We build handling machines to order, one customer at a time, and block and paver plants keep asking us for the same thing: something that lifts a whole layer off the line and stacks it. I want our own four-axis palletizing robot arm for that, bolted to the floor. Count on about 30 a year. It has to carry 2,400 kg, gripper included, at a reach of 4,200 mm, and the load must hang level wherever the arm goes. It should turn half a turn either way from the front, and do a half turn fully loaded in ten seconds. At 3 m out, the tool face should get from 0.5 m to 2.8 m above the floor. Coming back to the same spot within ±1 mm is good enough.

Our grippers bolt on with twelve M20 screws on a 315 mm circle, a 160 mm spigot and a 16 mm dowel on the same circle. They need two air lines plus 24 V and signals, and the gripper has to turn a full turn either way without winding anything up. The plants are dusty and get hosed down, so IP65. Supply is 400 V three-phase. The control cabinet is separate and not part of this job.

On the floor it gets 2 × 2 m, connectors included. Parked, it must stay under 4.1 m for the hall doors, and the whole arm must stay under 14 tonnes for the cranes our customers hire. I'd like to build one for under €150,000 without the cabinet. At our numbers we can't stock a different spare for every joint, so keep that in mind.

# The design

**What 2.4 tonnes at 4.2 metres asks**

The payload weighs 2,400 × 9.81 = 23.5 kN. At full reach it tips the base with 23.5 × 4.2 = 99 kN·m. Sixteen M30 anchors on a 1,450 mm circle see at most 4 × 99 / (16 × 1.45) = 17 kN each from that. The arm's own weight and a hard stop come on top, so anchors and floor must still be worked out with both. The base itself fits well inside the 2 m square.

The door limits how tall the arm can stand. I put the shoulder 620 mm ahead of the swivel axis and 1,625 mm up, with a lower arm of 1,600 mm and an upper arm of 1,767 mm; at 1,765 mm the reach would fall 1 mm short. The tool flange hangs 260 mm ahead of the wrist pivot and 425 mm below it.

**Keeping the load level, and the weight off the elbow**

The obvious layout puts a drive at the elbow and another at the wrist. An elbow drive of the size I need, reducer and two motors, weighs about 780 kg. With the lower arm leaning 80° it would add 780 × 9.81 × 1.6 × sin 80° = 12 kN·m at the shoulder, which has no room for it, as shown below. So both arm drives sit at the shoulder. The far one turns the lower arm. The near one turns a 1,200 mm crank, whose drive rod pulls on the upper arm's tail.

A driven wrist would have to hold 23.5 × 0.26 = 6.1 kN·m, twice the rating of the reducer that turns the gripper. It would also cost another motor and reducer. Two levelling rods do the job instead: a tie rod from a post on the turret to a triangle at the elbow, and a top link from the triangle to the wrist. The payload, centred under the flange, keeps both in tension through the whole range. The top link's lever about the wrist pivot is never below 227 mm, so the payload pulls it with at most 27 kN, or 17 MPa in its 88.9 × 6 tube.

The tie rod is bowed 130 mm back. At full lean the line between its pins passes 393 mm from the shoulder axis, so a straight rod would strike the turret's hub. Bowed, its near edge passes at 474 mm, outside the hub's 466 mm.

The price of a crank drive shows at full reach, where the arms stand at 161°. The drive rod's lever shrinks to 1,200 × cos 71° = 391 mm, and the payload alone pulls it with 41 / 0.391 = 105 kN. The rod is ductile iron, 142 × 60 mm, and bowed 72 mm. That force bends and stretches it to about 57 MPa.

**What the shoulder can hold**

Each shoulder drive has two 35 N·m motors on one wheel, 3:1, ahead of a 273:1 cycloidal reducer. 2 × 35 × 819 at about 79% gives 45 kN·m, which is also the reducer's rating.

At full lean the payload asks 37 kN·m of the lower arm's drive. With the arms' own weight I estimate 58, which is too much. A larger reducer would break the common set, so a spring balancer helps. Two nested coils of 546 N/mm together are compressed 152 mm and pull with 83 kN on a 195 mm lever, which is 16 kN·m. That leaves 42 against 45. The worst pose is near 65° of lean, where the springs are compressed only 103 mm and the drive holds 53.4 − 9.9 = 43.5. Reaching full speed in half a second takes an estimated 33 more, within the 110 kN·m peak.

On the crank the payload asks 23.5 × 1.767 = 41.5 kN·m, before the arm and wrist are counted. An iron counterweight on the crank's tail brings the total to about 28, by estimate. It costs mass, but the 14 tonnes allow it.

The swivel uses the same motor, pinion teeth and wheel, then a 41:1 reducer and a 30-tooth pinion inside a 174-tooth slewing ring, 713:1 in all. At 3,000 rpm that is 25°/s. Speeding up the payload at full reach in one second takes 2,400 × 4.2² × 0.44 = 18.6 kN·m. With the arm I estimate 30, against a 45 peak.

Cost and spares decide this sameness: five identical 5.5 kW motors, three identical wheels, one cover casting for both shoulders, and one pin for all four levelling joints.

For ±1 mm, backlash at the ring counts in full, as no reduction follows it. The swivel reducer's pilot is 0.2 mm eccentric, so turning its case from one screw hole to the next sets the pinion to 0.05 to 0.12 mm at the ring's tightest place. At 522 mm radius, 0.12 mm becomes 1.0 mm at full reach, or about ±0.5, and somewhat more elsewhere round the ring.

**A stop for a full circle**

A fixed stop would use up part of the 360°. A steel dog therefore hangs from the turret into the base and swings 16° to either side before it holds. A crash bends it, and it is renewed through a hatch. The two arm axes run onto polyurethane buffers: two for each end of the lower arm, where the load drives it into the stop, and one for each end of the crank.

**Iron, plate and bar**

At 30 a year the large pieces are sand castings. One pattern gives a hollow arm with its bearing bosses, where a weldment would need many plates and then the same boring. Base, turret, covers and counterweight are grey iron. Arms, crank, drive rod, triangle and wrist are ductile iron, because they take pull and shock. Most castings have 1.2° of draft and 4 mm of stock on milled faces. The tie rod is flame cut from 60 mm plate. The links' pins are turned from 42CrMo4 and run in pairs of taper roller bearings behind lip seals.

**Cables**

Fifteen lines rise through the swivel's centre and hang in a loop that takes the twist. Five go on through the hollow shoulder and inside both arms. At the wrist, a rotary union with a slip ring feeds the gripper through a hollow reducer, so turning the flange winds nothing.

Between the connector box and the base, one slit grommet would let water in along its slits, and a bought split entry needs more than the 2 mm that lie between the power cables. So two slit grommets stand 20 mm apart in the duct. Once the cables lie in them, 0.6 l of soft polyurethane cable gel is poured between them through the outer one's slits. It can be dug out when a cable is renewed.

**Building and servicing it**

The slewing ring goes on the base, then the turret. The swivel drive and the empty balancer can follow. Lower arm and crank are joined on the floor and craned in between the cheeks, and the shoulder reducers slide in from outside. A reducer can later come out the same way. Then come the balancer's springs, upper arm, triangle, wrist and rods. The counterweight goes on near the end.

**Against the brief**

- Payload: not shown yet. The crank's drive has room to spare, but the lower arm's uses up to 43.5 of 45 kN·m statically. That margin is thin and rests on estimated weights, so the moving parts must be weighed and the sum repeated before release. The castings and bearings are to be tested under load.
- Reach: met, 620 + 1,576 + 1,767 × cos 9° + 260 = 4,201 mm at the controller's limit.
- Level load: met by the rods' geometry, as their pins stand 1,600 and 1,767 mm apart, just like the arms'.
- Tool height at 3 m: met. Leaning 15° with the upper arm 15° up gives 3.2 m; leaning 57° with it 64° down gives 0.48 m.
- Turning range: met, ±180° at the base and ±360° at the gripper.
- Half turn: 180/25 + 1 = 8.2 s, met if the 30 kN·m estimate holds.
- ±1 mm: to be tested. No encoder sits on the output side, so the reducers' own play adds to the ring's. The two must be summed at full reach before release.
- Gripper pattern and lines: met for the twelve M20 threads and the 16 mm dowel hole on 315 mm, two air lines, 24 V and signals. Open for the spigot: its 160 mm recess is 10 mm deep and holds the lines' coupling, 96 mm across. The buyer must say whether the grippers' spigots are short and hollow enough.
- 400 V: met, all six motors are 400 V types.
- IP65: to be tested. The drives and the connector box have O-rings, gaskets or sealant, and the gel between the two duct grommets seals the cables' way from the box into the base. Box and drives are to be tested on the whole arm. The forearm's hatches and the openings in the upper arm's sides can stay unsealed, as behind them run only rubber-sheathed lines, which cross the elbow in the open anyway.
- Floor space: met, 1,745 × 1,660 mm with the sockets, which leaves 255 mm of the 2 m for the plugs.
- Parked height: met, 3,683 mm of 4,100 with the lower arm upright and the upper arm level.
- Mass: met, 12.59 t of 14.
- €150,000: not costed. The shared motors, wheels, covers and pins serve it, as do the undriven wrist pivot and the castings.

The weak spot I watch is the wrist pivot. The top link pulls 386 mm to one side of it, so its two bearings carry a couple of up to 27 × 0.386 = 10 kN·m from the payload alone. Their life is to be calculated for the stacking cycle, with the arm's own weight and acceleration, and then tested.

design.py (build123d, millimetres) builds the pieces and their assembly, and ends with product, the parts list, where each made piece names the folder of its shop programs. Part 1 of 4:

FILE: design.py
"""Four-axis parallel-link palletizer: 2,400 kg payload, 4,200 mm reach."""

import functools
import math
from collections import defaultdict, namedtuple

from build123d import *


# ---- Axes and links. A point of two numbers is (x, z); the near side is -y.
SHOULDER_X, SHOULDER_Z = 620, 1625
LOWER_ARM = 1600  # shoulder to elbow; also drive rod and tie rod
UPPER_ARM = 1767  # elbow to wrist pivot; also top link
TAIL = 1200  # elbow to tail pin; also crank radius
FRONT_PIN = (490, 395)  # from the elbow on the triangle, from the wrist pivot on the horn
REAR_PIN = (-705, 275)  # from the elbow on the triangle, from the shoulder on the turret's post
FLANGE_X, FLANGE_DROP = 260, 425  # from the wrist pivot
SPRING_PIN = (-195, -45)  # the balancer's pin, from the shoulder
TRUNNION_X = -760
ELBOW_Z = SHOULDER_Z + LOWER_ARM
TRUNNION_Z = SHOULDER_Z + SPRING_PIN[1]

# ---- Foundry and fits
DRAFT = math.tan(math.radians(1.2))
STOCK = 4  # on milled faces
GRIND_STOCK, BORE_STOCK = 0.4, 0.3
SLIP, PRESS = 0.04, 0.02  # off the shaft of a slip fit, and on that of a press fit
CUP_FIT, CRANK_FIT = 0.05, 0.08  # by which the seats grip the taper bearings' cups (P7) and the crank bearing's rings
CAP_PLAY, COVER_PLAY = 0.15, 0.3  # off the pilots of bearing caps and hub covers
LEAD = 1  # lead-in chamfer
BREAK, SHEET_BREAK, BEVEL = 0.3, 0.5, 1.5  # chamfers on the mouths of counterbores, on laser-cut edges, and beside a cast or flame-cut face
SPLINE_PLAY = 0.1  # off the shaft's splines: ISO 14 d10, for a hub that is hardened after broaching
PITCH = {3: 0.5, 4: 0.7, 5: 0.8, 6: 1, 8: 1.25, 10: 1.5, 12: 1.75, 16: 2, 20: 2.5, 24: 3, 36: 2}
CLEARANCE = {3: 3.4, 4: 4.5, 5: 5.5, 6: 6.6, 8: 9, 10: 11, 12: 13.5, 16: 17.5, 20: 22}
TAP_DRILL = {3: 2.5, 4: 3.3, 5: 4.2, 6: 5, 8: 6.8, 10: 8.5, 12: 10.2, 16: 14, 20: 17.5, 24: 21, 36: 34}
COUNTERBORE = {6: 11, 8: 15, 10: 18, 12: 20, 16: 26}
HEAD = {3: (5.5, 2.5), 4: (7, 3), 5: (8.5, 4), 6: (10, 5), 8: (13, 6), 10: (16, 8), 12: (18, 10), 16: (24, 14), 20: (30, 17)}  # ISO 4762: head, key
POINT = math.tan(math.radians(31))  # of a 118 degree drill
CORD, GROOVE_WIDTH, GROOVE_DEPTH = 3, 4, 2.3  # face O-rings
DOWEL, DOWEL_LENGTH = 16, 40  # ISO 2338
SLOT_WIDTH, SLOT_RUN, SLOT_DEPTH = DOWEL + 0.1, 1.5, DOWEL_LENGTH / 2 + 2  # for a dowel beside a pilot or another dowel
WASHER, WASHER_T = (8.4, 16), 1.6  # ISO 7089 M8
GREASE_PLUG, DECK_PLUG = (16, 10, 8), (30, 12, 17)  # DIN 906, pitch 1.5: thread, length, key
SHIM = 0.5  # DIN 988; its thickness is picked to preload an eye's bearings

# ---- Pivots: a flanged pin in one link, two taper roller bearings, a seal, a nut and a cap in the other
Bearing = namedtuple("Bearing", "name bore outer width cup rollers grams")
Nut = namedtuple("Nut", "name thread pitch outer face height")
Pivot = namedtuple("Pivot", "name bearing nut seat seal seal_width flange flange_t pin_circle pin_screw carrier gap eye lip radius cap cap_t cap_circle cap_screw screws sunk spigot shim pilot", defaults=(None,))  # pilot: of a cap that closes no bearing's seat
SMALL = Pivot("Link", Bearing("32010", 50, 80, 20, 15.5, 20, 380), Nut("KM 9", 45, 1.5, 65, 56, 10), 60, 75, 8, 110, 14, 86, 8, 60, 6, 60, 6, 63, 120, 14, 102, 6, 4, 6, 6 - SHIM, 63)
MEDIUM = Pivot("Rod", Bearing("32016", 80, 125, 29, 22, 22, 1270), Nut("KM 15", 75, 2, 98, 90, 13), 90, 110, 12, 150, 20, 122, 10, 90, 8, 90, 10, 100, 180, 16, 155, 8, 6, 10, 10 - SHIM, 100)
LARGE = Pivot("Elbow", Bearing("32024", 120, 180, 38, 29, 24, 3250), Nut("KM 23", 115, 2, 150, 133, 19), 140, 180, 12, 210, 22, 176, 12, 60, 12, 106, 0, 128, 240, 24, 214, 10, 8, 8, 5, None)
NOSE = Pivot("Wrist", Bearing("33212", 60, 110, 38, 29, 19, 1550), Nut("KM 11", 55, 2, 75, 67, 11), 70, 110, 10, 102, 14, 86, 6, 48, 7, 170, 0, 72, 130, 14, 112, 6, 4, 6, 6, None, 95)
RELIEF = 4  # width of the groove behind a pin's thread

# ---- Planes across the arm (y)
OUTPUT_Y, RIM = 380, 6  # the shoulder reducers' output faces, and the rims that centre them
CHEEK_IN, CHEEK_OUT, HUB_FACE, MOTOR_FACE = 394, 550, 560, 780
TAIL_Y = -360  # flanges of the drive rod's pins
ROD_Y = TAIL_Y + MEDIUM.carrier + MEDIUM.gap + MEDIUM.eye / 2
TRIANGLE_Y = 290  # flanges of the levelling pins
LINK_Y = TRIANGLE_Y + SMALL.carrier + SMALL.gap + SMALL.eye / 2
POST_Y = 2 * LINK_Y - TRIANGLE_Y
SPRING_PIN_Y = OUTPUT_Y - MEDIUM.flange_t - 2
BALANCER_Y = SPRING_PIN_Y - MEDIUM.carrier - MEDIUM.gap - MEDIUM.eye / 2

# ---- Base and connector box
BASE_REAR, BASE_FRONT, BASE_WIDTH, FOOT_T = -770, 810, 1660, 60
COLUMN_R, COLUMN_WALL, BASE_TOP, TOP_BORE = 632, 64, 655, 1040
FLARE_Z, RIB_R, RIB_T, RIBS, FLOOR_BORE = 295, 762, 50, 8, 400
ANCHOR_R, ANCHOR_HOLE, FLOOR_DOWEL = 725, 33, 20  # sixteen M30 anchors and two dowels
PAD_X, DUCT_Z, DUCT_SIZE = -668, 180, (250, 130)
BOX_BACK, BOX_SEAT, BOX_STEP, BOX_WIDTH, BOX_WALL = -934, -902, -776, 420, 10
BOX_BOTTOM, BOX_TOP, BOX_STEP_TOP = 20, 500, 387
BOX_Z = (BOX_BOTTOM + BOX_TOP) / 2
PLATE_W, PLATE_H, PLATE_T = 370, 470, 4
BATTERY_X, BATTERY_COVER = -834, (124, 300, 90)
BOARD, BOARD_T, BOARD_Y, STANDOFF = (70, 120), 1.6, -45, 10
PACK_Y, LEAD_Y, GLAND = 95, 40, 12
GASKET_T, GASKET_FITTED, COVER_STUD = 5, 3.3, 8  # foam, squeezed by a third, down to the battery cover's studs
PLATE_GASKET_T, SPACER, SPACER_T = 3, (6.4, 12), 2  # likewise, down to the spacers round the plate's screws
BOX_OPENING = (320, 420)
BOARD_INLET, BOARD_OUTLET, PIN_PITCH = (-20, 42), (12, 32), 2.5

# ---- Slewing bearing and swivel drive
RING_OUTER, RING_RACE, RING_H, RING_STEP = 1350, 1210, 100, 10
RING_SCREWS, INNER_CIRCLE, OUTER_CIRCLE = 24, 1136, 1300
RING_MODULE, RING_TEETH, SWIVEL_TEETH = 6, 174, 30
SWIVEL_AT, MOTOR_AT, MOTOR_TURN = 244, 235, -100  # directions from axis 1 and from the reducer; the motor's own turn
MODULE, PINION_TEETH, WHEEL_TEETH = 4, 20, 60
WRIST_MODULE, WRIST_PINION_TEETH, WRIST_WHEEL_TEETH = 2.5, 24, 112
MOTOR_OFFSET = MODULE * (PINION_TEETH + WHEEL_TEETH) / 2
WRIST_OFFSET = WRIST_MODULE * (WRIST_PINION_TEETH + WRIST_WHEEL_TEETH) / 2
SWIVEL_OFFSET = RING_MODULE * (RING_TEETH - SWIVEL_TEETH) / 2
Gear = namedtuple("Gear", "module teeth width length hub bore key ways backlash", defaults=(1, 0.04))  # teeth on z = 0, the hub above them; backlash in modules
MOTOR_PINION = Gear(MODULE, PINION_TEETH, 45, 80, 66, 42, (12, 3.3))
LONG_PINION = MOTOR_PINION._replace(length=115)
INPUT_WHEEL = Gear(MODULE, WHEEL_TEETH, 40, 40, 0, 60, (18, 4.4))
SWIVEL_PINION = Gear(RING_MODULE, SWIVEL_TEETH, 80, 80, 0, 82, (12, 5), 10, 0.01)  # spline ISO 14, 10 x 82 x 92
WRIST_PINION = Gear(WRIST_MODULE, WRIST_PINION_TEETH, 30, 30, 0, 28, (8, 3.3))
WRIST_WHEEL = Gear(WRIST_MODULE, WRIST_WHEEL_TEETH, 26, 26, 0, 80, (22, 5.4))
Washer = namedtuple("Washer", "d t screw")
PINION_WASHER, WHEEL_WASHER, SWIVEL_WASHER, WRIST_WASHER = Washer(56, 8, 12), Washer(80, 10, 16), Washer(110, 12, 20), Washer(40, 5, 8)

# ---- Bought drives. A reducer's output face is z = 0; a motor's flange is z = 0 and its shaft points down
Reducer = namedtuple("Reducer", "ratio output length front body flange flange_z flange_t rear circle screw screws wheel_z o_ring eccentric", defaults=(0,))
SHOULDER_RV = Reducer(273, 600, 255, 14, 680, 780, 105, 50, 630, 730, 20, 18, 288, 686)
SWIVEL_RV = Reducer(41, 240, 130, 5, 300, 370, 70, 30, 280, 336, 12, 8, 171, 306, 0.2)  # its pilot is eccentric: turning the case from screw hole to screw hole sets the pinion's backlash
WRIST_RV = Reducer(57, 260, 150, 10, 300, 370, 30, 25, 310, 340, 12, 12, 185, 316)
OUTPUT_R, OUTPUT_SEAT, SWIVEL_SHOULDER, WRIST_TUBE = 260, 225, 15, (50, 60, 245)
Motor = namedtuple("Motor", "side flange_t pilot circle screw frame brake encoder encoder_d shoulder pinion washer plugs")
BIG_MOTOR = Motor(220, 22, 200, 235, 12, 270, 100, 60, 120, 35, MOTOR_PINION, PINION_WASHER, (-10, 26))
WRIST_MOTOR = Motor(165, 16, 130, 165, 10, 250, 80, 60, 88, 32, WRIST_PINION, WRIST_WASHER, (10, -30))

# ---- Turret
DECK_SEAT = BASE_TOP + RING_H + RING_STEP
DECK_TOP, DECK_R, SKIRT_R, SKIRT_BOTTOM, LUGS = 825, 745, 702, 640, 16
PLINTH_R, PLINTH_TOP, CHEEK_REAR, SADDLE_Z, TURRET_WALL = 710, 950, 57, 1050, 44
HUB_R, HUB_BORE, COVER_R, BOSS_R, COVER_T, COVER_CIRCLE, COVER_SCREWS = 466, 790, 452, 348, 28, 860, 12
SWIVEL_PAD = DECK_SEAT + SWIVEL_RV.flange_z
HOUSING_R, HOUSING_FOOT, HOUSING_H, PEDESTAL_R, PEDESTAL_H = 240, 22, 187, 140, 248
BRACKET_T, TRUNNION_FACE = 58, 319  # the trunnions' flanges, from the balancer's axis
POST_T, POST_WIDTH, POST_KNEE, POST_ROOT, BRACKET_TOP = 52, 124, 1700, 270, 1556  # the tie rod's post; below its knee it leans out and widens into the far bracket
GUIDE_D, GUIDE_FLANGE, GUIDE_LENGTH, GUIDE_T, GUIDE_WALL, GUIDE_LEDGE = 220, 290, 260, 5, 3, 45
CABLE_PORT, CABLE_PORT_D = (430, 1130), 90
HATCH_AT, NIPPLE_AT = 215, 4.5 * 360 / LUGS  # directions of the plug over the geared ring's screws and teeth, and of the raceway's nipple

# ---- Lower arm. Rows: z, x0, x1, y0, y1, corner radius
DRUM_R, DRUM_WALL, DRUM_NEAR = 370, 46, -262
CRANK_BEARING = (500, 620, 56)  # 618/500
ELBOW_R, FORK_GAP, FORK_FACE = 190, 160, 220
LOWER_ROWS = [(250, -146, 166, -236, 345, 45), (450, -142, 162, -226, 312, 45), (750, -141, 161, -198, 228, 45), (1000, -143, 161, -192, 194, 45),
              (1280, -142, 161, -208, 208, 45), (1440, -166, 168, -216, 216, 40), (1575, -184, 184, -218, 218, 34)]
LOWER_ROOM = [(200, -102, 122, -186, 294, 25), (450, -102, 122, -184, 270, 25), (750, -102, 122, -158, 188, 25), (930, -100, 122, -152, 156, 25),
              (1150, -54, 120, -154, 154, 20), (1300, -12, 98, -156, 156, 14), (1440, 0, 90, -156, 156, 14)]

# ---- Crank, counterweight, rods
CRANK_INNER, CRANK_BOTTOM, CRANK_ROOM = -270, -172, 32
WEIGHT_FRONT, WEIGHT_CREASE, WEIGHT_REAR, WEIGHT_TOP, WEIGHT_DEPTH = -1305, -1540, -1862, 296, 860
ROD_OFFSET, ROD_DEPTH, ROD_WIDTH = 72, 142, 60
TIE_OFFSET, TIE_DEPTH, TIE_BEND = 130, 98, 235
TUBE_D, TUBE_WALL, NECK = 88.9, 6, 210

# ---- Upper arm and forearm. Rows: x, z0, z1, y0, y1, corner radius
JOINT_X, JOINT_Z, JOINT_T, JOINT_HALF, JOINT_BOTTOM, JOINT_TOP = 335, 128, 30, 152, 5, 265
JOINT_MID, JOINT_HIGH = (JOINT_BOTTOM + JOINT_TOP) / 2, JOINT_TOP - JOINT_BOTTOM
UPPER_HUB_Y, NOSE_Y = 150, NOSE.eye / 2
UPPER_ROWS = [(-1190, -90, 88, -354, -278, 24), (-1000, -88, 102, -356, -274, 24), (-900, -77, 120, -336, -236, 26), (-790, -66, 143, -262, -132, 28), (-660, -55, 177, -166, -6, 30),
              (-450, -35, 225, -128, 92, 32), (-210, -17, 268, -138, 136, 34), (0, -12, 273, -140, 140, 34), (300, -6, 272, -140, 140, 34)]
UPPER_ROOM = [(-1110, -56, 60, -327, -303, 8), (-1000, -56, 70, -328, -302, 8), (-880, -42, 92, -290, -250, 14), (-790, -36, 113, -222, -172, 16), (-660, -26, 149, -130, -42, 18), (-450, -8, 198, -100, 64, 18), (-210, 10, 241, -111, 109, 18),
              (0, 15, 246, -113, 113, 18), (284, 21, 245, -113, 113, 18)]
FOREARM_ROWS = [(355, 12, 224, -104, 104, 28), (560, 13, 200, -100, 100, 28), (800, -3, 173, -96, 96, 28), (1080, -26, 142, -91, 91, 28), (1270, -41, 121, -88, 88, 28),
                (1560, -68, 89, -82, 82, 26), (1755, -69, 68, -78, 78, 24)]
FOREARM_WALL, HATCHES, HATCH = 26, [(945, -34), (1600, -78)], (150, 120, 3)
HATCH_PAD = HATCH[1] / 2 + 2  # half its width
WINDOW = (150, 172, 108)  # x, z, side

# ---- Wrist
WRIST_R, WRIST_DECK, CASE_BOTTOM, DRUM_BOTTOM, MOTOR_PAD = 212, -150, -236, -376, 10
WRIST_GAP = NOSE_Y + NOSE.gap
WRIST_FACE = WRIST_GAP + NOSE.carrier
HORN_ROWS = [(-170, 150, 466, 98, 154, 20), (-70, 130, 474, 98, 154, 20), (-10, 120, 496, 100, 156, 20), (135, 172, 499, 146, 204, 20), (280, 332, 522, 256, 316, 20), (385, 434, 548, 296, 344, 16)]
TOOL_D, TOOL_T, TOOL_RECESS, TOOL_CIRCLE, TOOL_PILOT, TOOL_SCREW_CIRCLE = 390, 44.5, 5, 315, 160, 210
WRIST_OUTPUT = TOOL_T - TOOL_RECESS - FLANGE_DROP
COUPLING_D, COUPLING_H, COUPLING_FLANGE, COUPLING_PORTS = 60, 28, 96, [(12, 0), (-6, 11), (-6, -11)]  # the gripper's air and signals
ROTARY_D, ROTARY_H, ROTARY_FLANGE, ROTARY_FLANGE_T, ROTARY_CIRCLE, ROTARY_STEM = 72, 100, 108, 5, 96, 40  # their rotary union, on the deck behind the motor
ROTARY_KEY = (8, 6)  # width and depth of the two notches in the reducer's tube, which turn its spindle

# ---- Balancer, along x from its trunnions
CAN_R, CAN_BORE, CAN_REAR, CAN_SEAT, CAN_NOSE, CAN_BOSS = 245, 430, -274, 325, 490, 250
Spring = namedtuple("Spring", "outer wire coils fitted free")
OUTER_SPRING, INNER_SPRING = Spring(410, 50, 4.25, 540, 555), Spring(295, 40, 7, 585, 600)  # nested: 546 N/mm, 83 kN and 435 MPa at full lean
SPRING_COLLAR, COLLAR_PLAY, NEST_PLAY, NEST_DEPTH = 15, 3, 6, 30  # a collar on the plate stands between the springs and centres both; in the can each has a nest
SPRING_PLATE_D, SPRING_PLATE_T, LID_T, LID_CIRCLE, STROKE = 418, 45, 6, 460, [-5, 137]
BALANCER_ROD_D, ROD_THREAD, ROD_PITCH, ROD_SHOULDER, ROD_ENDS = 60, 36, 2, 680, (SPRING_PLATE_T, 50)
TRUNNION_BUSH, GUIDE_BUSH = (50, 55, 30), (60, 65, 40)
EYE_X = SHOULDER_X + SPRING_PIN[0] - TRUNNION_X

# ---- Ranges and end stops. Under the shoulder an arched block on each cheek carries buffers, which lugs on the lower arm's and the crank's hub meet
ARM_RANGE, CRANK_RANGE, OVERRUN = [-45, 80], [-15.5, 120], 0.7
BUFFER_D, BUFFER_LENGTH, BUFFER_STUD = 125, 100, (16, 30)
BUFFER_R, BUFFER_AT, BUFFER_Y = 440, 21, 305  # a buffer's face: from the shoulder, from plumb and from the middle
ARM_LUG_Y = (-110, BUFFER_Y)  # the load's weight drives the lower arm into both its stops, so each has two buffers
LUG_R, LUG_T, BLOCK_WALL, BLOCK_ROOT, BLOCK_LAP = HUB_R, 76, 40, 405, 70  # a block runs from its root in the cheek to a lap past its last buffer
# Axis 1 turns a full circle, so its stop is a dog that hangs from the deck and swings to either side before it holds; a crash bends it
DOG_AT, DOG_R, DOG_Z, DOG_SWING = 130, 400, 890, 16
DOG_T, DOG_WIDTH, DOG_LENGTH, DOG_EYE, DOG_PLAY = 35, 70, 480, 55, 5
DOG_BOSS_TOP, BASE_LUG_TOP, BASE_LUG_WIDTH, BASE_LUG_T = 960, 550, 100, 56

# ---- Harness and the slit grommets that grip it. A row lists each cable's place and diameter
POWER_D, WRIST_POWER_D, SIGNAL_D, MEDIA_D, EARTH_D = 16, 12, 9, 10, 4.5
POWER_ROW = [(18 * (k - 2.5), WRIST_POWER_D if k == 4 else POWER_D) for k in range(6)]
SIGNAL_ROW = [(14 * (k - 2.5), SIGNAL_D) for k in range(6)]
ARM_ROW = [(15 * k, d) for k, d in enumerate((SIGNAL_D, WRIST_POWER_D, MEDIA_D, MEDIA_D, MEDIA_D), -2)]
PORT_ROW, PORT_U, MEDIA_Y = [(-14, POWER_D), (14, SIGNAL_D)], 14, (24, 0, -24)
GROMMET_T, GROMMET_GRIP, SLIT, ARM_PORT = 20, 2, 1, (50, 100, 15)
ARM_ENTRY_X, ARM_EXIT_X, HORN_ENTRY_X, RIBBON_Y, RIBBON_Z = 178, UPPER_ARM - 240, FLANGE_X - 15, 245, 12


# ======== Planes, outlines and bodies ========

def side(way, y, x=0, z=0):
    """A plane that looks to the far (1) or near (-1) side; its own y points up."""
    return Plane((x, y, z), x_dir=(-way, 0, 0), z_dir=(0, way, 0))


def level(way, z, x=0, y=0):
    """A plane that looks up (1) or down (-1)."""
    return Plane((x, y, z), x_dir=(1, 0, 0), z_dir=(0, 0, way))


def end(way, x, y=0, z=0):
    """A plane that looks forward (1) or back (-1); its own y points up."""
    return Plane((x, y, z), x_dir=(0, way, 0), z_dir=(way, 0, 0))


def within(plane, x=0, y=0, z=0, turn=0, flip=False):
    """The plane shifted, turned about its normal and perhaps turned over, all in its own axes."""
    return Plane(plane.location * Pos(x, y, z) * Rot(0, 0, turn) * Rot(180 * flip, 0, 0))


def polar(radius, angle):
    return radius * math.cos(math.radians(angle)), radius * math.sin(math.radians(angle))


def radial(angle, r, z):
    """A plane that looks away from the z axis."""
    return Plane((*polar(r, angle), z), x_dir=(*polar(1, angle + 90), 0), z_dir=(*polar(1, angle), 0))


def circle_of(d, count, start=None):
    """Evenly spaced points on a circle, half a step off the x axis unless start says otherwise."""
    return [polar(d / 2, (180 / count if start is None else start) + 360 * k / count) for k in range(count)]


def grid_of(xs, ys):
    return [(x, y) for x in xs for y in ys]


def belt(circles, inset=0):
    """The outline that runs anticlockwise round circles (x, y, radius); a negative radius is a hollow."""
    circles, runs, edges = [(Vector(x, y), r - inset) for x, y, r in circles], [], []
    for (a, ra), (b, rb) in zip(circles, circles[1:] + circles[:1]):
        heading = math.atan2((b - a).Y, (b - a).X) - math.asin((rb - ra) / (b - a).length)
        left = Vector(-math.sin(heading), math.cos(heading))
        runs.append((a - left * ra, b - left * rb))
    for (p, q), (onward, _) in zip(runs, runs[1:] + runs[:1]):
        edges.append(Edge.make_line(p, q))
        if (onward - q).length > 1e-6:
            edges.append(Edge.make_tangent_arc(q, q - p, onward))
    return Wire(edges)


def corners(points):
    """The circles that round a polygon's corners (x, y) or (x, y, radius); a negative radius is a chamfer."""
    spots, circles = [Vector(*p[:2]) for p in points], []
    for k, (spot, point) in enumerate(zip(spots, points)):
        back, on, r = (spots[k - 1] - spot).normalized(), (spots[(k + 1) % len(spots)] - spot).normalized(), (*point, 0)[2]
        if r < 0:
            circles += [(p.X, p.Y, 0) for p in (spot - back * r, spot - on * r)]
        else:
            centre = spot + (back + on) * (r / abs(back.cross(on).Z)) if r else spot
            circles.append((centre.X, centre.Y, math.copysign(r, on.cross(back).Z)))
    return circles


def oblong(w, h, r, x=0, y=0):
    return [(x + i * (w / 2 - r), y + j * (h / 2 - r), r) for i, j in ((1, -1), (1, 1), (-1, 1), (-1, -1))]


def prism(at, circles, low, high):
    """An outline drawn straight along the plane's normal."""
    return Solid.extrude(Face(belt(circles)).moved(at.location * Pos(0, 0, low)), at.z_dir * (high - low))


def slab(at, circles, low, high, edge=0, inset=0):
    """A cast plate: the outline lies in the plane and leans in by the draft toward both ends, whose edges are rounded."""
    heights = sorted({low, min(max(0, low), high), high})
    plate = Solid.make_loft([belt(circles, inset + abs(h) * DRAFT).moved(Pos(0, 0, h)) for h in heights], ruled=True)
    rims = [e for e in plate.edges() for h in (low, high) if h and abs(e.center().Z - h) < 1e-3]
    return (plate.fillet(edge, rims) if edge else plate).solid().moved(at.location)


def turned(at, profile):
    """A body of revolution about the plane's normal, from the corners of its half section."""
    return Solid.revolve(Face(belt(corners(profile))).moved(Plane.XZ.location), 360, Axis.Z).moved(at.location)


def barrel(at, d, low, high, bore=0):
    return turned(at, [(bore / 2, low), (d / 2, low), (d / 2, high), (bore / 2, high)])


def boss(at, r, low, high, edge=0):
    """A cast round boss, widest in the plane."""
    waist = [(r, 0)] if low < 0 < high else []
    return turned(at, [(0, low), (r - abs(low) * DRAFT, low, -edge * bool(low)), *waist, (r - abs(high) * DRAFT, high, -edge * bool(high)), (0, high)])


def even(rows, step=70):
    """Rows at even steps, on curves that pass through the given ones and never overshoot them."""
    rates = [[(v - u) / (b[0] - a[0]) for u, v in zip(a, b)] for a, b in zip(rows, rows[1:])]
    slopes = [rates[0], *([2 * p * q / (p + q) if p * q > 0 else 0 for p, q in zip(a, b)] for a, b in zip(rates, rates[1:])), rates[-1]]
    count, out = max(round((rows[-1][0] - rows[0][0]) / step), 8), []
    for i in range(count + 1):
        s = rows[0][0] + (rows[-1][0] - rows[0][0]) * i / count
        k = min(sum(r[0] <= s for r in rows), len(rows) - 1) - 1
        h = rows[k + 1][0] - rows[k][0]
        t = (s - rows[k][0]) / h
        out.append([(1 + 2 * t) * (1 - t) ** 2 * a + t * (1 - t) ** 2 * h * p + t * t * (3 - 2 * t) * b + t * t * (t - 1) * h * q for a, b, p, q in zip(rows[k], rows[k + 1], slopes[k], slopes[k + 1])])
    return out


def body(rows, along):
    """A flowing link along "x" or "z" through rounded sections, drafted across the arm from y = 0, or from the middle of a section that lies aside."""
    wires = []
    for s, a0, a1, y0, y1, r in even(rows):
        mid = 0 if y0 + r + 2 < 0 < y1 - r - 2 else (y0 + y1) / 2
        near, far = (mid - y0) * DRAFT, (y1 - mid) * DRAFT
        outline = belt(corners([(a1, mid), (a1 - far, y1, r), (a0 + far, y1, r), (a0, mid), (a0 + near, y0, r), (a1 - near, y0, r)]))
        wires.append(outline.moved((level(1, s) if along == "z" else Plane((s, 0, 0), x_dir=(0, 0, 1), z_dir=(-1, 0, 0))).location))
    return Solid.make_loft(wires, ruled=True)


# ======== Machined features. Each lies in a plane on the finished face, whose normal points out of the metal ========

class Faced(namedtuple("Faced", "at d open stock", defaults=(0, STOCK))):
    """A round face, of diameter d round an opening."""

    def solids(self):
        return [barrel(self.at, self.d + 2, 0, self.stock + 1)]


class Land(namedtuple("Land", "at d island")):
    """A ring face round a boss."""

    def solids(self):
        return [barrel(self.at, self.d + 2, 0, STOCK + 1, self.island)]


class Pad(namedtuple("Pad", "at w h stock", defaults=(STOCK,))):
    """An oblong face."""

    def solids(self):
        return [prism(self.at, oblong(self.w, self.h, 0), 0, self.stock + 1)]


class Bore(namedtuple("Bore", "at d depth cored lead stock", defaults=(LEAD, 0))):
    """A seat, opened from the cored diameter, with a lead-in; stock is what stands above its mouth."""

    def solids(self):
        r = self.d / 2
        mouth = [(r, -self.lead), (r + self.lead, 0)] if self.lead else [(r, self.stock)]
        return [turned(self.at, [(0, -self.depth), (r, -self.depth), *mouth, (0, self.stock)])]


class Spigot(namedtuple("Spigot", "at d depth outer")):
    """A pilot of diameter d, and the shoulder round it."""

    def solids(self):
        r, out = self.d / 2, self.outer / 2 + 1
        return [turned(self.at, [(r, -self.depth), (out, -self.depth), (out, 0), (r - LEAD, 0), (r, -LEAD)])]


class Seat(Bore):
    """A ground bore: for a bearing's outer ring, a drive's pilot, or a shaft that runs through a fork."""


class Journal(Spigot):
    """For a bearing's inner ring."""


class Groove(namedtuple("Groove", "at d")):
    """For a face O-ring of bore d."""

    def solids(self):
        return [barrel(self.at, self.d + 2 * GROOVE_WIDTH, -GROOVE_DEPTH, 0, self.d)]


class Ledge(namedtuple("Ledge", "at length depth")):
    """One pass of a 20 mm cutter along the plane's y, which trues the back of a flange."""

    def solids(self):
        return [prism(self.at, oblong(20, self.length, 0), -self.depth, 0)]


class Slot(namedtuple("Slot", "at radius angle")):
    """For a dowel that only clocks a piece, which a pilot or another dowel locates: it fits across, and has room along the radius."""

    @property
    def plane(self):
        return within(self.at, *polar(self.radius, self.angle), turn=self.angle)

    def solids(self):
        return [prism(self.plane, [(way * SLOT_RUN, 0, SLOT_WIDTH / 2) for way in (-1, 1)], -SLOT_DEPTH, 0)]


class Bevel(namedtuple("Bevel", "at length")):
    """A chamfer on an edge along the plane's y; its x points off the metal."""

    def solids(self):
        return [prism(Plane(self.at.origin, self.at.x_dir, -self.at.y_dir), corners([(-BEVEL - STOCK - 1, STOCK + 1), (1, -BEVEL - 1), (1, STOCK + 1)]), -self.length / 2, self.length / 2)]


class Holes(namedtuple("Holes", "kind at points size depth through mouth", defaults=(False, 0))):
    """A pattern of holes: "tapped" (depth of thread), "clear" or "sunk" for a screw of that size, "drilled" or "reamed". mouth is a chamfer."""

    @property
    def drill(self):
        return {"tapped": TAP_DRILL, "clear": CLEARANCE, "sunk": CLEARANCE}.get(self.kind, {}).get(self.size) or self.size - 0.2 * (self.kind == "reamed")

    @property
    def pitch(self):
        return PITCH.get(self.size, 0)

    @property
    def drilled(self):
        """How deep the drill's full diameter goes."""
        return self.depth + (3 * self.pitch if self.kind == "tapped" else 2)

    @property
    def sized(self):
        """How deep the tap or the reamer goes."""
        return self.depth if self.kind == "tapped" else self.drilled

    def solids(self):
        r = self.drill / 2
        tip = [(0, -self.drilled - r * POINT), (r, -self.drilled)]
        if self.kind in ("tapped", "reamed"):
            wall = [(0, -self.depth - 1), (self.size / 2, -self.depth - 1), (self.size / 2, 0)] if self.through else [*tip, *[(r, -self.depth)] * (self.kind == "tapped"), (self.size / 2, -self.sized), (self.size / 2, 0)]
        elif self.kind == "sunk":
            wall = [*tip, (r, -self.size - 1), (COUNTERBORE[self.size] / 2, -self.size - 1), (COUNTERBORE[self.size] / 2, 0)]
        else:
            wall = [*tip, (r, 0)]
        if self.mouth:
            wall[-1:] = [(wall[-1][0], -self.mouth), (wall[-1][0] + self.mouth, 0)]
        hole = turned(Plane.XY, [*wall, (0, 0)])
        return [hole.moved(self.at.location * Pos(x, y)) for x, y in self.points]


class FineHoles(Holes):
    """Tapped for glands and plugs."""

    pitch = 1.5

    @property
    def drill(self):
        return self.size - self.pitch


def machine(features):
    """Takes the features off the part that is being built: faces, then seats, then holes."""
    for pad in [feature for feature in features if isinstance(feature, Pad)]:
        add(pad.solids(), mode=Mode.SUBTRACT)
    for kinds in ((Faced, Land), (Bore, Spigot, Groove, Ledge), (Holes, Slot, Bevel)):
        if cuts := [cut for feature in features if isinstance(feature, kinds) for cut in feature.solids()]:
            add(cuts, mode=Mode.SUBTRACT)


def casting(skin, cores, features):
    """A cast piece: its outer body, less what the cores keep free, less what is machined."""
    with BuildPart() as piece:
        add(skin)
        for core in cores:
            add(core, mode=Mode.SUBTRACT)
        machine(features)
    return piece.part


def thread_depth(screw):
    return 2 * screw + 2


def cap_threads(at, p):
    return Holes("tapped", at, circle_of(p.cap_circle, p.screws), p.cap_screw, thread_depth(p.cap_screw))


def pin_threads(at, p):
    return Holes("tapped", at, circle_of(p.pin_circle, p.screws), p.pin_screw, thread_depth(p.pin_screw))


def eye_seats(at, p):
    """The stepped bore of a link's eye, from the cap's side."""
    deep = p.eye - p.lip - p.seal_width
    return [Seat(at, p.bearing.outer - CUP_FIT, deep, p.seat + 6), Bore(at.offset(-deep), p.seal, p.seal_width, p.seat + 6, 0.5), cap_threads(at, p)]


def hub_depth(p):
    """Of a hub's seat that holds a seal before its bearing."""
    return 3 + p.seal_width + p.bearing.width


def hub_land(p):
    """The bore of the shoulder between two bearings that stand back to back."""
    return p.bearing.outer - 2 * round(p.bearing.outer / 16)


def hub_seats(at, p, outer, deep):
    return [Faced(at, outer, p.bearing.outer - 10), Seat(at, p.bearing.outer - CUP_FIT, deep, hub_land(p))]


def hub_core(at, p, half):
    """About the middle of that shoulder."""
    r, land, z = p.bearing.outer / 2 - STOCK, hub_land(p) / 2, half + STOCK
    return turned(at, [(0, -half - 100), (r, -half - 100), (r, -z), (land, -z), (land, z), (r, z), (r, half + 100), (0, half + 100)])


def pin_seats(at, p):
    """The bore and the tapped holes that carry a pin, from its flange's side."""
    return [Bore(at, p.seat, p.carrier - 2, p.seat - 2 * STOCK), pin_threads(at, p)]


def eye_core(at, p):
    return barrel(at, p.seat + 6, -p.eye - 30, STOCK + 30)


def pin_core(at, p):
    """Relieved at the far end, where the boring tool runs out."""
    r, relief, z = p.seat / 2 - STOCK, p.seat / 2 + 2, 3 - p.carrier
    return turned(at, [(0, z - 25), (relief, z - 25), (relief, z), (r, z), (r, STOCK + 40), (0, STOCK + 40)])


def motor_seats(at, m, wall):
    """A servo motor's pilot bore, O-ring groove and four blind tapped holes."""
    return [Seat(at, m.pilot, wall + 1, m.pilot - 2 * STOCK), Groove(at, m.pilot + 6), Holes("tapped", at, circle_of(m.circle, 4), m.screw, min(thread_depth(m.screw), wall - 10))]


def output_points():
    """A shoulder reducer's through screws: three groups, between its eccentric shafts."""
    return [polar(OUTPUT_R, group + 11 * (k - 3.5)) for group in (60, 180, 300) for k in range(8)]


OUTPUT_DOWEL_AT = 120
OUTPUT_DOWEL = [polar(OUTPUT_R, -OUTPUT_DOWEL_AT)]  # as seen from the link


def output_seats(at, hole):
    """Where a shoulder reducer's output is centred, clocked and screwed."""
    return [Faced(at.offset(RIM), 2 * DRUM_R, hole), Seat(at.offset(RIM), SHOULDER_RV.output, RIM, hole),
            Holes("tapped", at, output_points(), 20, 40), Slot(at, OUTPUT_R, OUTPUT_DOWEL_AT)]


def stop_angle(span, way):
    """The direction of a hub's stop face, which meets the rear (-1) or the front (1) buffer just past that end of its range."""
    return 270 + way * (BUFFER_AT + OVERRUN) + span[way > 0]


def stop_lug(span, way):
    face = stop_angle(span, way)
    return corners([(*polar(DRUM_R - 26, face), 14), (*polar(LUG_R, face), 14), (*polar(LUG_R, face + way * 9), 20), (*polar(DRUM_R - 26, face + way * 26), 14)][::way])


# ======== Base ========

DUCT = end(-1, PAD_X, z=DUCT_Z)
DUCT_SCREWS = grid_of((-150, 150), (-70, 0, 70))
RING_DOWELS = [(INNER_CIRCLE / 2, 0), (-INNER_CIRCLE / 2, 0)]


@functools.cache
def base_skin():
    top, half, corner = BASE_TOP + GRIND_STOCK, BASE_WIDTH / 2, 400
    foot = corners([(-BASE_REAR, -corner, 60), (-BASE_REAR, corner, 60), (corner, half, 60), (-corner, half, 60), (BASE_REAR, corner, 60), (BASE_REAR, -corner, 60), (-corner, -half, 60), (corner, -half, 60)])
    rib = Solid.make_loft([belt(corners([(580, -t), (r, -t, -9), (r, t, -9), (580, t)])).moved(Pos(0, 0, z)) for z, r, t in ((40, RIB_R + 4, RIB_T / 2 + 5), (FLARE_Z, COLUMN_R + 6, RIB_T / 2))], ruled=True)
    with BuildPart() as base:
        add(slab(level(1, -GRIND_STOCK), foot, 0, FOOT_T + GRIND_STOCK, 8))
        add(turned(Plane.XY, [(0, 20), (682, 20), (682, FOOT_T, 0), (662, FOOT_T + 14), (COLUMN_R, FLARE_Z), (COLUMN_R - (top - FLARE_Z) * DRAFT, top), (0, top)]))
        add([rib.moved(Rot(0, 0, 360 * k / RIBS)) for k in range(RIBS) if k != RIBS // 2])
        add(slab(level(1, -GRIND_STOCK), oblong(110, 200, 16, BASE_FRONT - 55), 0, 170, 8))  # the front lug takes the transport stay
        add(slab(level(1, 172, BASE_FRONT - 52), oblong(56, 130, 16), -115, 0), mode=Mode.SUBTRACT)
        add(prism(DUCT, oblong(350, 200, 20), -130, GRIND_STOCK))
    return base.part


def base_cores():
    r = COLUMN_R - COLUMN_WALL
    lug = [(DOG_R - DOG_T, -BASE_LUG_WIDTH / 2, 8), (DOG_R + 65, -BASE_LUG_WIDTH / 2, 80), (r + 10, -190, 8)]  # half of the lug that meets the stop dog
    with BuildPart() as room:
        add(turned(Plane.XY, [(0, -60), (690, -60), (690, 20, -14), (616, 20, -14), (616, -GRIND_STOCK), (FLOOR_BORE / 2, -GRIND_STOCK), (FLOOR_BORE / 2, FOOT_T - 8, -6), (r + 30, FOOT_T - 4, -14), (r, FLARE_Z), (r - 8, BASE_TOP - 58, -18), (TOP_BORE / 2, BASE_TOP - 52, -6), (TOP_BORE / 2, BASE_TOP + 40), (0, BASE_TOP + 40)]))
        add(prism(within(level(1, BASE_LUG_TOP), turn=DOG_AT + 180), corners(lug + [(x, -y, edge) for x, y, edge in lug[::-1]]), -BASE_LUG_T, 0), mode=Mode.SUBTRACT)
    return [room.part, prism(DUCT, oblong(*DUCT_SIZE, 30), -200, 60)]


BASE_CUTS = [Faced(level(1, BASE_TOP), 2 * COLUMN_R), Pad(level(-1, 0), 2000, 2000), Pad(DUCT, 352, 202, GRIND_STOCK),
             Holes("tapped", level(1, BASE_TOP), circle_of(INNER_CIRCLE, RING_SCREWS), 20, 36), Holes("reamed", level(1, BASE_TOP), RING_DOWELS, DOWEL, DOWEL_LENGTH / 2),
             Holes("drilled", level(1, FOOT_T), [polar(ANCHOR_R, 45 * k + a) for k in range(RIBS) for a in (18, 27)], ANCHOR_HOLE, FOOT_T),
             Holes("reamed", level(1, FOOT_T), circle_of(2 * ANCHOR_R, 2, 99), FLOOR_DOWEL, FOOT_T, True), Holes("tapped", DUCT, DUCT_SCREWS, 10, 22)]


def make_base():
    return casting(base_skin(), base_cores(), BASE_CUTS)


# ======== Connector box ========

BOX_REAR, BOX_ROOF = end(-1, BOX_SEAT, z=BOX_Z), level(1, BOX_TOP, BATTERY_X)
PLATE_SCREWS = grid_of((-172, 172), (-222, -74, 74, 222)) + grid_of((0,), (-222, 222))
COVER_FEET = grid_of((-38, 38), (-139, 139))
BOARD_HOLES = grid_of((-30, 30), (-55, 55))
PACK_SCREWS = [(-46, 0), (46, 0)]


@functools.cache
def box_skin():
    parting, step_h = end(1, BOX_SEAT - STOCK, z=BOX_Z), BOX_STEP_TOP - FOOT_T - 16
    with BuildPart() as box:
        add(slab(parting, oblong(BOX_WIDTH, BOX_TOP - BOX_BOTTOM, 24), 0, BOX_STEP - BOX_SEAT + STOCK, 8))
        add(slab(end(1, BOX_STEP - 20, z=BOX_STEP_TOP - step_h / 2), oblong(BOX_WIDTH - 30, step_h, 24), 0, PAD_X - BOX_STEP + 20 + STOCK, 10))
        for way in (-1, 1):  # guard ribs beside the sockets
            add(slab(parting, oblong(14, 420, 6, way * (BOX_WIDTH / 2 - 9)), BOX_BACK - BOX_SEAT + STOCK, 0, 3))
        add(slab(parting, oblong(BATTERY_COVER[1] + 10, 20, 6, 0, BOX_TOP - BOX_Z - 6), 0, BOX_STEP - BOX_SEAT + 12, 3))
    return box.part


def box_cores():
    wide = BOX_WIDTH - 2 * BOX_WALL - 6
    return [prism(end(1, 0, z=BOX_Z - 6), oblong(wide, BOX_TOP - BOX_BOTTOM - 2 * BOX_WALL - 18, 16), BOX_SEAT + 14, BOX_STEP - BOX_WALL),
            prism(BOX_REAR, oblong(*BOX_OPENING, 20), -20, 60), prism(end(1, 0, z=231), oblong(wide - 34, 284, 16), BOX_STEP - 30, PAD_X - 14), prism(DUCT, oblong(*DUCT_SIZE, 30), -50, 30)]


BOX_CUTS = [Pad(BOX_REAR, PLATE_W + 4, 520), Pad(end(1, PAD_X, z=231), 400, 330), Pad(BOX_ROOF, 170, 320, STOCK + 1),
            Holes("tapped", BOX_REAR, PLATE_SCREWS, 6, 16), Holes("clear", end(1, PAD_X, z=DUCT_Z), DUCT_SCREWS, 10, 14),
            Holes("tapped", BOX_ROOF, COVER_FEET + [(x, y + PACK_Y) for x, y in PACK_SCREWS], 4, 12), Holes("tapped", BOX_ROOF, [(x, y + BOARD_Y) for x, y in BOARD_HOLES], 3, 10),
            FineHoles("tapped", BOX_ROOF, [(0, LEAD_Y)], GLAND, 26, True), *[Bevel(within(BOX_REAR, y=way * (BOX_TOP - BOX_Z), turn=90 * way), BOX_WIDTH) for way in (-1, 1)]]


def make_connector_box():
    return casting(box_skin(), box_cores(), BOX_CUTS)


SOCKETS, SOCKET_CUTOUT, SOCKET_SCREWS = [(-70, DUCT_Z - BOX_Z), (70, DUCT_Z - BOX_Z)], (36, 112), grid_of((-16, 16), (-65, 65))  # size 24 B bulkhead housings
AIR_PORTS, USER_SOCKET, EARTH_STUD, PORT_THREAD, USER_THREAD = [(-70, 110), (-10, 110)], (70, 110), (0, -190), 20, 25
PLATE_THREADS = [Holes("tapped", level(1, PLATE_T), [(x + u, y + v) for x, y in SOCKETS for u, v in SOCKET_SCREWS], 4, PLATE_T, True)]


def plate_blank():
    with BuildSketch() as blank:
        RectangleRounded(PLATE_W, PLATE_H, 20)
        for points, d in ((PLATE_SCREWS, CLEARANCE[6]), (AIR_PORTS, PORT_THREAD + 0.5), ([USER_SOCKET], USER_THREAD + 0.5), ([EARTH_STUD], CLEARANCE[8])):
            with Locations(*points):
                Circle(d / 2, mode=Mode.SUBTRACT)
        with Locations(*SOCKETS):
            RectangleRounded(*SOCKET_CUTOUT, 3, mode=Mode.SUBTRACT)
    return blank.face()


def make_connector_plate():
    with BuildPart() as plate:
        extrude(plate_blank(), amount=PLATE_T)
        chamfer([edge for face in plate.faces().filter_by(Plane.XY) for edge in face.outer_wire().edges()], SHEET_BREAK)
        machine(PLATE_THREADS)
    return plate.part


def make_plate_gasket():
    with BuildPart() as gasket:
        with BuildSketch():
            RectangleRounded(PLATE_W, PLATE_H, 20)
            RectangleRounded(*BOX_OPENING, 20, mode=Mode.SUBTRACT)
            with Locations(*PLATE_SCREWS):
                Circle(SPACER[1] / 2 + 0.2, mode=Mode.SUBTRACT)
        extrude(amount=PLATE_GASKET_T)
    return gasket.part


def make_battery_cover():
    long, wide, high = BATTERY_COVER
    with BuildPart() as cover:
        with BuildSketch():
            RectangleRounded(long, wide - 44, 12)
        extrude(amount=high)
        fillet(cover.edges().group_by(Axis.Z)[-1], 7)
        with BuildSketch():
            RectangleRounded(long + 4, wide, 12)
            with Locations(*COVER_FEET):
                Circle(CLEARANCE[4] / 2, mode=Mode.SUBTRACT)
        extrude(amount=5)
        add([barrel(level(1, 0, *foot), COVER_STUD, -GASKET_FITTED, 0, CLEARANCE[4]) for foot in COVER_FEET])
        with BuildSketch():
            RectangleRounded(long - 6, wide - 50, 9)
        extrude(amount=high - 4, mode=Mode.SUBTRACT)
    return cover.part


def make_battery_gasket():
    long, wide, _ = BATTERY_COVER
    with BuildPart() as gasket:
        with BuildSketch():
            RectangleRounded(long + 4, wide, 12)
            RectangleRounded(long - 10, wide - 54, 7, mode=Mode.SUBTRACT)
            with Locations(*COVER_FEET):
                Circle(COVER_STUD / 2 + 0.2, mode=Mode.SUBTRACT)
        extrude(amount=GASKET_T)
    return gasket.part


def make_battery_board():
    with BuildPart() as board:
        with BuildSketch():
            Rectangle(*BOARD)
            with Locations(*BOARD_HOLES):
                Circle(3.2 / 2, mode=Mode.SUBTRACT)
        extrude(amount=BOARD_T)
    return board.part


# ======== Turret ========

SWIVEL = within(level(1, SWIVEL_PAD, *polar(SWIVEL_OFFSET, SWIVEL_AT)), turn=MOTOR_AT)
SWIVEL_PILOT = within(SWIVEL, y=SWIVEL_RV.eccentric)
HOUSING_SCREWS = [polar(HOUSING_R - 14, a) for a in (50, 93, 137, 180, 223, 267, 310)]
HUBS = {way: side(way, way * HUB_FACE, SHOULDER_X, SHOULDER_Z) for way in (-1, 1)}
TRUNNIONS = {way: side(way, BALANCER_Y + way * TRUNNION_FACE, TRUNNION_X, TRUNNION_Z) for way in (-1, 1)}
POST = side(1, POST_Y, SHOULDER_X + REAR_PIN[0], SHOULDER_Z + REAR_PIN[1])
LIFT_Z = SHOULDER_Z + HUB_R + 4
LIFT_PADS = [level(1, LIFT_Z, SHOULDER_X, way * (CHEEK_IN + HUB_FACE) / 2) for way in (-1, 1)]
HUB_SEAT, HUB_LAND = HUB_FACE - OUTPUT_Y - SHOULDER_RV.flange_z, 14
GUIDE_SCREWS = circle_of(GUIDE_FLANGE - 26, 4)
HATCH_SCREWS = grid_of((-63, 63), (-46, 46))
CHEEK_PORTS = [side(way, way * CHEEK_OUT, *CABLE_PORT) for way in (-1, 1)]
DECK_HATCH, RING_NIPPLE = level(1, DECK_TOP, *polar(INNER_CIRCLE / 2, HATCH_AT)), radial(NIPPLE_AT, RING_OUTER / 2, (RING_H + RING_STEP) / 2)
CHEEK = corners([(CHEEK_REAR, 740, 45), (722, 740, 45), (722, 1020, 150), (846, 1228, 200), (1000, 1345, 60), (900, 1700, 45), (300, 1700, 45), (230, 1565, 10), (CHEEK_REAR, 1565, 45)])
DOG = radial(DOG_AT + 180, -DOG_R, DOG_Z)  # looks toward axis 1
DOG_PIN, DOG_HATCH = DOG.offset(DOG_T / 2 + TRUNNION_FACE - CAN_BOSS), within(level(1, DOG_BOSS_TOP, *polar(DOG_R, DOG_AT)), turn=DOG_AT + 90)
DOG_PAD = Faced(DOG.offset(-DOG_T / 2 - 0.5), SMALL.seat - 3, 32)  # a ring, ground through the pin's bore


def buffer_seat(way, y=0, r=BUFFER_R):
    """The block's rear (-1) or front (1) face, so far from the shoulder."""
    (x, z), (u, v) = polar(r, 270 + way * BUFFER_AT), polar(1, 270 + way * (BUFFER_AT + 90))
    return Plane((SHOULDER_X + x, y, SHOULDER_Z + z), x_dir=(0, 1, 0), z_dir=(u, 0, v)).offset(-BUFFER_LENGTH)


BUFFER_SEATS = [buffer_seat(way, y) for y in (-BUFFER_Y, *ARM_LUG_Y) for way in (-1, 1)]
BLOCK_CROWN = buffer_seat(1, r=DRUM_R).origin  # the front edge of a block's top


def bowl(wall, floor):
    """The cone that leads the cheeks' front corners into the ring."""
    return turned(Plane.XY, [(0, floor), (PLINTH_R - 14 - wall, floor), (PLINTH_R - 14 - wall, PLINTH_TOP + 15, -36), (1230 - wall, 1530), (1230 - wall, 1800), (0, 1800)])


def saddle(wall):
    """The gap between the cheeks."""
    return prism(end(1, 0, z=SADDLE_Z + 700), oblong(2 * (CHEEK_IN + 4 + wall), 1400 + 2 * wall, 200 + wall), -100, 1200)


def bracket(at, outline, thick, edge):
    """A plate in the plane, with chamfered edges."""
    plate = prism(at, outline, -thick / 2, thick / 2)
    return plate.chamfer(edge, None, [e for face in plate.faces().filter_by(at) for e in face.edges()]).solid()


def post_foot():
    """From the post's own section to that of the far bracket"""
    post_y, root_y, root_z = POST_Y - SMALL.carrier / 2, BALANCER_Y + TRUNNION_FACE - 6 - BRACKET_T / 2, BRACKET_TOP - 6
    rows = [(post_y, POST_WIDTH, POST_T), (post_y + 12, 160, BRACKET_T), (root_y - 14, 210, BRACKET_T), (root_y, POST_ROOT, BRACKET_T)]  # y, width, thickness
    with BuildPart() as foot:
        for k, (y, wide, thick) in enumerate(rows):
            with BuildSketch(level(1, POST_KNEE + k * (root_z - POST_KNEE) / (len(rows) - 1), POST.origin.X, y)) as section:
                Rectangle(wide, thick)
                chamfer(section.vertices(), 6)
        loft(ruled=True)
    return foot.part

@functools.cache
def turret_skin():
    """It is moulded in a package of cores, and so needs no draft."""
    seat, across = DECK_SEAT - GRIND_STOCK, side(-1, 0)
    leg = [BLOCK_CROWN, *[buffer_seat(1, r=r).offset(-wall).origin for r, wall in ((590, 0), (590, BLOCK_WALL), (BUFFER_R - 20, BLOCK_WALL))]]
    block = corners([(2 * SHOULDER_X - spot.X, spot.Z, 6) for spot in leg] + [(spot.X, spot.Z, 6) for spot in leg[::-1]])
    with BuildPart() as cheeks:
        add(bracket(across, CHEEK, 2 * CHEEK_OUT, 11))
        add(saddle(0), mode=Mode.SUBTRACT)
        add([prism(across, block, -ARM_LUG_Y[0] - BLOCK_LAP, BLOCK_ROOT), prism(across, block, -BLOCK_ROOT, BLOCK_LAP - ARM_LUG_Y[1])])
        add(bowl(0, DECK_TOP - 10), mode=Mode.INTERSECT)
    with BuildPart() as plinth:
        add(turned(Plane.XY, [(0, DECK_TOP - 12), (PLINTH_R, DECK_TOP - 12), (PLINTH_R, PLINTH_TOP, -9), (0, PLINTH_TOP)]))
        split(bisect_by=end(1, CHEEK_REAR + 4))
    with BuildPart() as post:
        add(bracket(POST.offset(-SMALL.carrier / 2), [(0, 0, POST_WIDTH / 2), (0, BRACKET_TOP - POST.origin.Z, POST_WIDTH / 2)], POST_T, 6))
        split(bisect_by=level(1, POST_KNEE))
        add(post_foot())
    with BuildPart() as turret:
        add(turned(Plane.XY, [(0, DECK_SEAT + 7), (600, DECK_SEAT + 7), (600, seat), (RING_OUTER / 2 + 1, seat), (RING_OUTER / 2 + 1, DECK_SEAT + 4), (SKIRT_R - 19, DECK_SEAT + 4), (SKIRT_R - 19, SKIRT_BOTTOM),
                              (SKIRT_R, SKIRT_BOTTOM), (SKIRT_R, DECK_TOP - 41), (DECK_R, DECK_TOP - 41), (DECK_R, DECK_TOP, -7), (0, DECK_TOP)]))
        # lugs round the skirt; the front one is short
        add([prism(within(Plane.XY, turn=360 * k / LUGS), oblong(54, 56, 20, DECK_R - 30), SKIRT_BOTTOM + 4 if k else 720, DECK_TOP - 30) for k in range(LUGS)])
        add([cheeks.part, plinth.part])
        add([turned(hub, [(0, CHEEK_IN - HUB_FACE), (HUB_R, CHEEK_IN - HUB_FACE), (HUB_R, GRIND_STOCK, -7), (0, GRIND_STOCK)]) for hub in HUBS.values()])
        hub_lugs = [prism(hub, corners([(way * 400, 70, 10), (way * 400, 245, 10), (way * 472, 245, 10), (way * 452, 70, 10)]), -156, -116) for way, hub in HUBS.items()]
        add([*hub_lugs, *[barrel(pad, 96, -24, 0) for pad in LIFT_PADS], barrel(SWIVEL, 2 * HOUSING_R + 6, -20, GRIND_STOCK), barrel(level(1, DECK_TOP), GUIDE_FLANGE + 8, -5, 10)])
        # the balancer's brackets, the web between them, and the tie rod's post
        near = corners([(-672, 790, 20), (-240, 790, 20), (-300, 900, 60), (-570, 1200, 90), (-410, 1455, 30), (-640, 1668, 60), (-838, 1668, 75), (-838, 1115, 80), (-690, 860, 20)])
        far = corners([(-440, 790, 20), (110, 790, 20), (110, BRACKET_TOP, 20), (-560, BRACKET_TOP, 120), (-670, 1668, 60), (-838, 1668, 75), (-838, 1200, 80), (-480, 880, 40)])
        add([bracket(side(-1, BALANCER_Y + way * (TRUNNION_FACE - 6 - BRACKET_T / 2)), outline, BRACKET_T, 6) for way, outline in ((-1, near), (1, far))])
        add([prism(across, corners([(-480, 800, 10), (-430, 800, 10), (-690, 1200, 15), (-735, 1175, 15)]), -490, 70), post.part])
        add([*[barrel(at, 132, -20, GRIND_STOCK) for at in TRUNNIONS.values()], barrel(POST, 2 * SMALL.radius, -SMALL.carrier, GRIND_STOCK)])
        add([prism(within(DOG_HATCH, y=8), oblong(220, 140, 20), DECK_TOP - DOG_BOSS_TOP - 5, 0), barrel(DOG_PIN, SMALL.flange + 6, -20, GRIND_STOCK)])
        add(prism(HUBS[1], oblong(640, 120, 20, 0, HUB_R - 24), CHEEK_IN - HUB_FACE - 10, LINK_Y + SMALL.eye / 2 + 6 - HUB_FACE), mode=Mode.SUBTRACT)  # room for the tie rod while the buffer gives
    return turret.part


def dog_slot():
    """It fans out downward; the dog lies against its walls at full swing, and a pad keeps it on its pin."""
    half, low, high = DOG_EYE + DOG_PLAY, DECK_SEAT - DOG_Z - 30, DOG_BOSS_TOP - DOG_Z + 40
    flank, slope = DOG_WIDTH / 2 / math.cos(math.radians(DOG_SWING)), math.tan(math.radians(DOG_SWING))
    wall = [(flank - low * slope, low), (half, (flank - half) / slope, 30), (half, high)]
    with BuildPart() as slot:
        add(prism(DOG, corners(wall + [(-u, *rest) for u, *rest in wall[::-1]]), -DOG_T / 2 - DOG_PLAY, DOG_T / 2 + DOG_PLAY))
        add(barrel(DOG_PAD.at, DOG_PAD.d, -DOG_PLAY, GRIND_STOCK, DOG_PAD.open), mode=Mode.SUBTRACT)
    return slot.part


@functools.cache
def turret_cores():
    wall = TURRET_WALL
    with BuildPart() as plinth:
        add(barrel(Plane.XY, 2 * (PLINTH_R - wall - 8), DECK_TOP + 1, PLINTH_TOP - wall + 6))
        split(bisect_by=end(1, CHEEK_REAR + wall + 4))
    with BuildPart() as room:
        add(prism(side(-1, 0), [(x, z, r - wall) for x, z, r in CHEEK], wall - CHEEK_OUT, CHEEK_OUT - wall))
        add(bowl(wall + 10, DECK_TOP + 3), mode=Mode.INTERSECT)
        add([saddle(wall), barrel(HUBS[1], 2 * HUB_R - 16, -2 * HUB_FACE, 0)], mode=Mode.SUBTRACT)
        add(plinth.part)
        add([barrel(level(1, DECK_TOP + 10), GUIDE_FLANGE + 60, 0, 260), barrel(level(1, DECK_TOP), GUIDE_D + 4, -120, 30)])
        for way, port in zip((-1, 1), CHEEK_PORTS):
            add(barrel(port, CABLE_PORT_D, -60, 50))
            add(prism(end(-1, CHEEK_REAR, way * (CHEEK_IN + CHEEK_OUT + 4) / 2, 1250), oblong(70, 200, 30), -60, 40) if way < 0 else barrel(side(-1, CHEEK_IN, 200, 1270), 100, -60, 60))
    pilot, mouth, seat, inside = SHOULDER_RV.body / 2 - BORE_STOCK, HUB_BORE / 2 - BORE_STOCK, GRIND_STOCK - HUB_SEAT, CHEEK_IN - HUB_FACE - 40
    bores = [turned(hub, [(0, inside), (422, inside), (422, -HUB_SEAT - 54), (pilot, -HUB_SEAT - 54), (pilot, seat), (mouth + 16, seat), (mouth + 16, -HUB_LAND), (mouth, -HUB_LAND), (mouth, 50), (0, 50)]) for hub in HUBS.values()]
    return [room.part, *bores, barrel(SWIVEL_PILOT, SWIVEL_RV.body - 2 * BORE_STOCK, -110, 50), dog_slot()]


DECK_FACE, SWIVEL_FACE, SWIVEL_BORE = Faced(level(-1, DECK_SEAT), RING_OUTER + 2, 0, GRIND_STOCK), Faced(SWIVEL, 2 * HOUSING_R + 6), Bore(SWIVEL_PILOT, SWIVEL_RV.body, 70, 0, 0)
SIDE_FACES = [Faced(POST, 2 * SMALL.radius), *[Faced(at, 134) for at in TRUNNIONS.values()], *[Faced(hub, 2 * HUB_R) for hub in HUBS.values()]]
HUB_BORES = [cut for hub in HUBS.values() for cut in (Bore(hub, HUB_BORE, HUB_SEAT, 0, 0), Bore(hub.offset(-HUB_SEAT), SHOULDER_RV.body, 60, 0, 0))]
PIN_BORES = [Bore(POST, SMALL.seat, SMALL.carrier + 1, 0), *[Bore(at, SMALL.seat, BRACKET_T + 7, 0) for at in TRUNNIONS.values()]]
DOG_FACE, DOG_BORE = Faced(DOG_PIN, SMALL.flange + 6), Bore(DOG_PIN, SMALL.seat, TRUNNION_FACE - CAN_BOSS, 0)
TURRET_CUTS = [DECK_FACE, SWIVEL_FACE, SWIVEL_BORE, *SIDE_FACES, *HUB_BORES, *PIN_BORES, DOG_FACE, DOG_BORE, DOG_PAD,
               Holes("tapped", level(-1, DECK_SEAT), circle_of(OUTER_CIRCLE, RING_SCREWS), 20, 36), Holes("reamed", level(-1, DECK_SEAT), circle_of(OUTER_CIRCLE, 2, 0), DOWEL, DOWEL_LENGTH / 2),
               Holes("tapped", SWIVEL, circle_of(SWIVEL_RV.circle, SWIVEL_RV.screws), 12, 26), Holes("tapped", SWIVEL, HOUSING_SCREWS, 12, 26), Holes("tapped", level(1, DECK_TOP + 10), GUIDE_SCREWS, 8, 18),
               *[Holes("tapped", pad, [(0, 0)], 24, 40) for pad in LIFT_PADS], FineHoles("tapped", DECK_HATCH, [(0, 0)], DECK_PLUG[0], DECK_TOP - DECK_SEAT - 7, True),
               Holes("drilled", radial(NIPPLE_AT, SKIRT_R, BASE_TOP + RING_NIPPLE.origin.Z), [(0, 0)], 20, 19),
               *[cut for hub in HUBS.values() for cut in (Holes("tapped", hub, circle_of(COVER_CIRCLE, COVER_SCREWS), 16, 34), Holes("tapped", hub.offset(-HUB_SEAT), circle_of(SHOULDER_RV.circle, SHOULDER_RV.screws), 20, 36))],
               *[pin_threads(bore.at, SMALL) for bore in (*PIN_BORES, DOG_BORE)], Holes("tapped", DOG_HATCH, HATCH_SCREWS, 6, 12),
               *[Holes("tapped", at, [(0, 0)], BUFFER_STUD[0], BLOCK_WALL, True) for at in BUFFER_SEATS]]


def make_turret():
    return casting(turret_skin(), turret_cores(), TURRET_CUTS)


DOG_OUTLINE = [(0, 0, DOG_EYE), (-DOG_WIDTH / 2 - 30, -60, -30), *oblong(DOG_WIDTH, DOG_LENGTH, 20, 0, -DOG_LENGTH / 2)[::-3], (DOG_WIDTH / 2 + 30, -60, -30)]
DOG_CUTS = [Holes("drilled", level(1, DOG_T), [(0, 0)], TRUNNION_BUSH[0] + 0.5, DOG_T, mouth=LEAD)]


def make_stop_dog():
    with BuildPart() as dog:
        add(prism(Plane.XY, DOG_OUTLINE, 0, DOG_T))
        machine(DOG_CUTS)
    return dog.part


def make_cable_guide():
    r, bore = GUIDE_D / 2, GUIDE_D / 2 - GUIDE_WALL
    with BuildPart() as guide:
        add(turned(Plane.XY, [(bore, -GUIDE_LENGTH, -1), (r, -GUIDE_LENGTH, -1), (r, 0), (GUIDE_FLANGE / 2, 0), (GUIDE_FLANGE / 2, GUIDE_T, -1), (bore, GUIDE_T, 8),
                              (bore, -GUIDE_LEDGE), (bore - 6, -GUIDE_LEDGE), (bore - 6, -GUIDE_LEDGE - 2), (bore, -GUIDE_LEDGE - 8)]))
        machine([Holes("clear", level(1, GUIDE_T), GUIDE_SCREWS, 8, GUIDE_T)])
    return guide.part


# ======== Swivel gear housing and hub covers ========

PEDESTAL = within(level(1, PEDESTAL_H, MOTOR_OFFSET), turn=MOTOR_TURN - MOTOR_AT)
HOUSING_PORTS = [radial(158, HOUSING_R - 29, z) for z in (42, 110)]  # drain and fill


@functools.cache
def housing_skin():
    r = HOUSING_R - 30
    with BuildPart() as housing:
        add(turned(Plane.XY, [(0, -STOCK), (HOUSING_R, -STOCK), (HOUSING_R - 1, HOUSING_FOOT, -3), (r, HOUSING_FOOT, -3), (r - 3, HOUSING_H - 28, 45), (50, HOUSING_H, 60), (0, HOUSING_H)]))
        add(boss(level(1, -STOCK, MOTOR_OFFSET), PEDESTAL_R + 3, 0, PEDESTAL_H + 2 * STOCK, STOCK + BEVEL))
    return housing.part
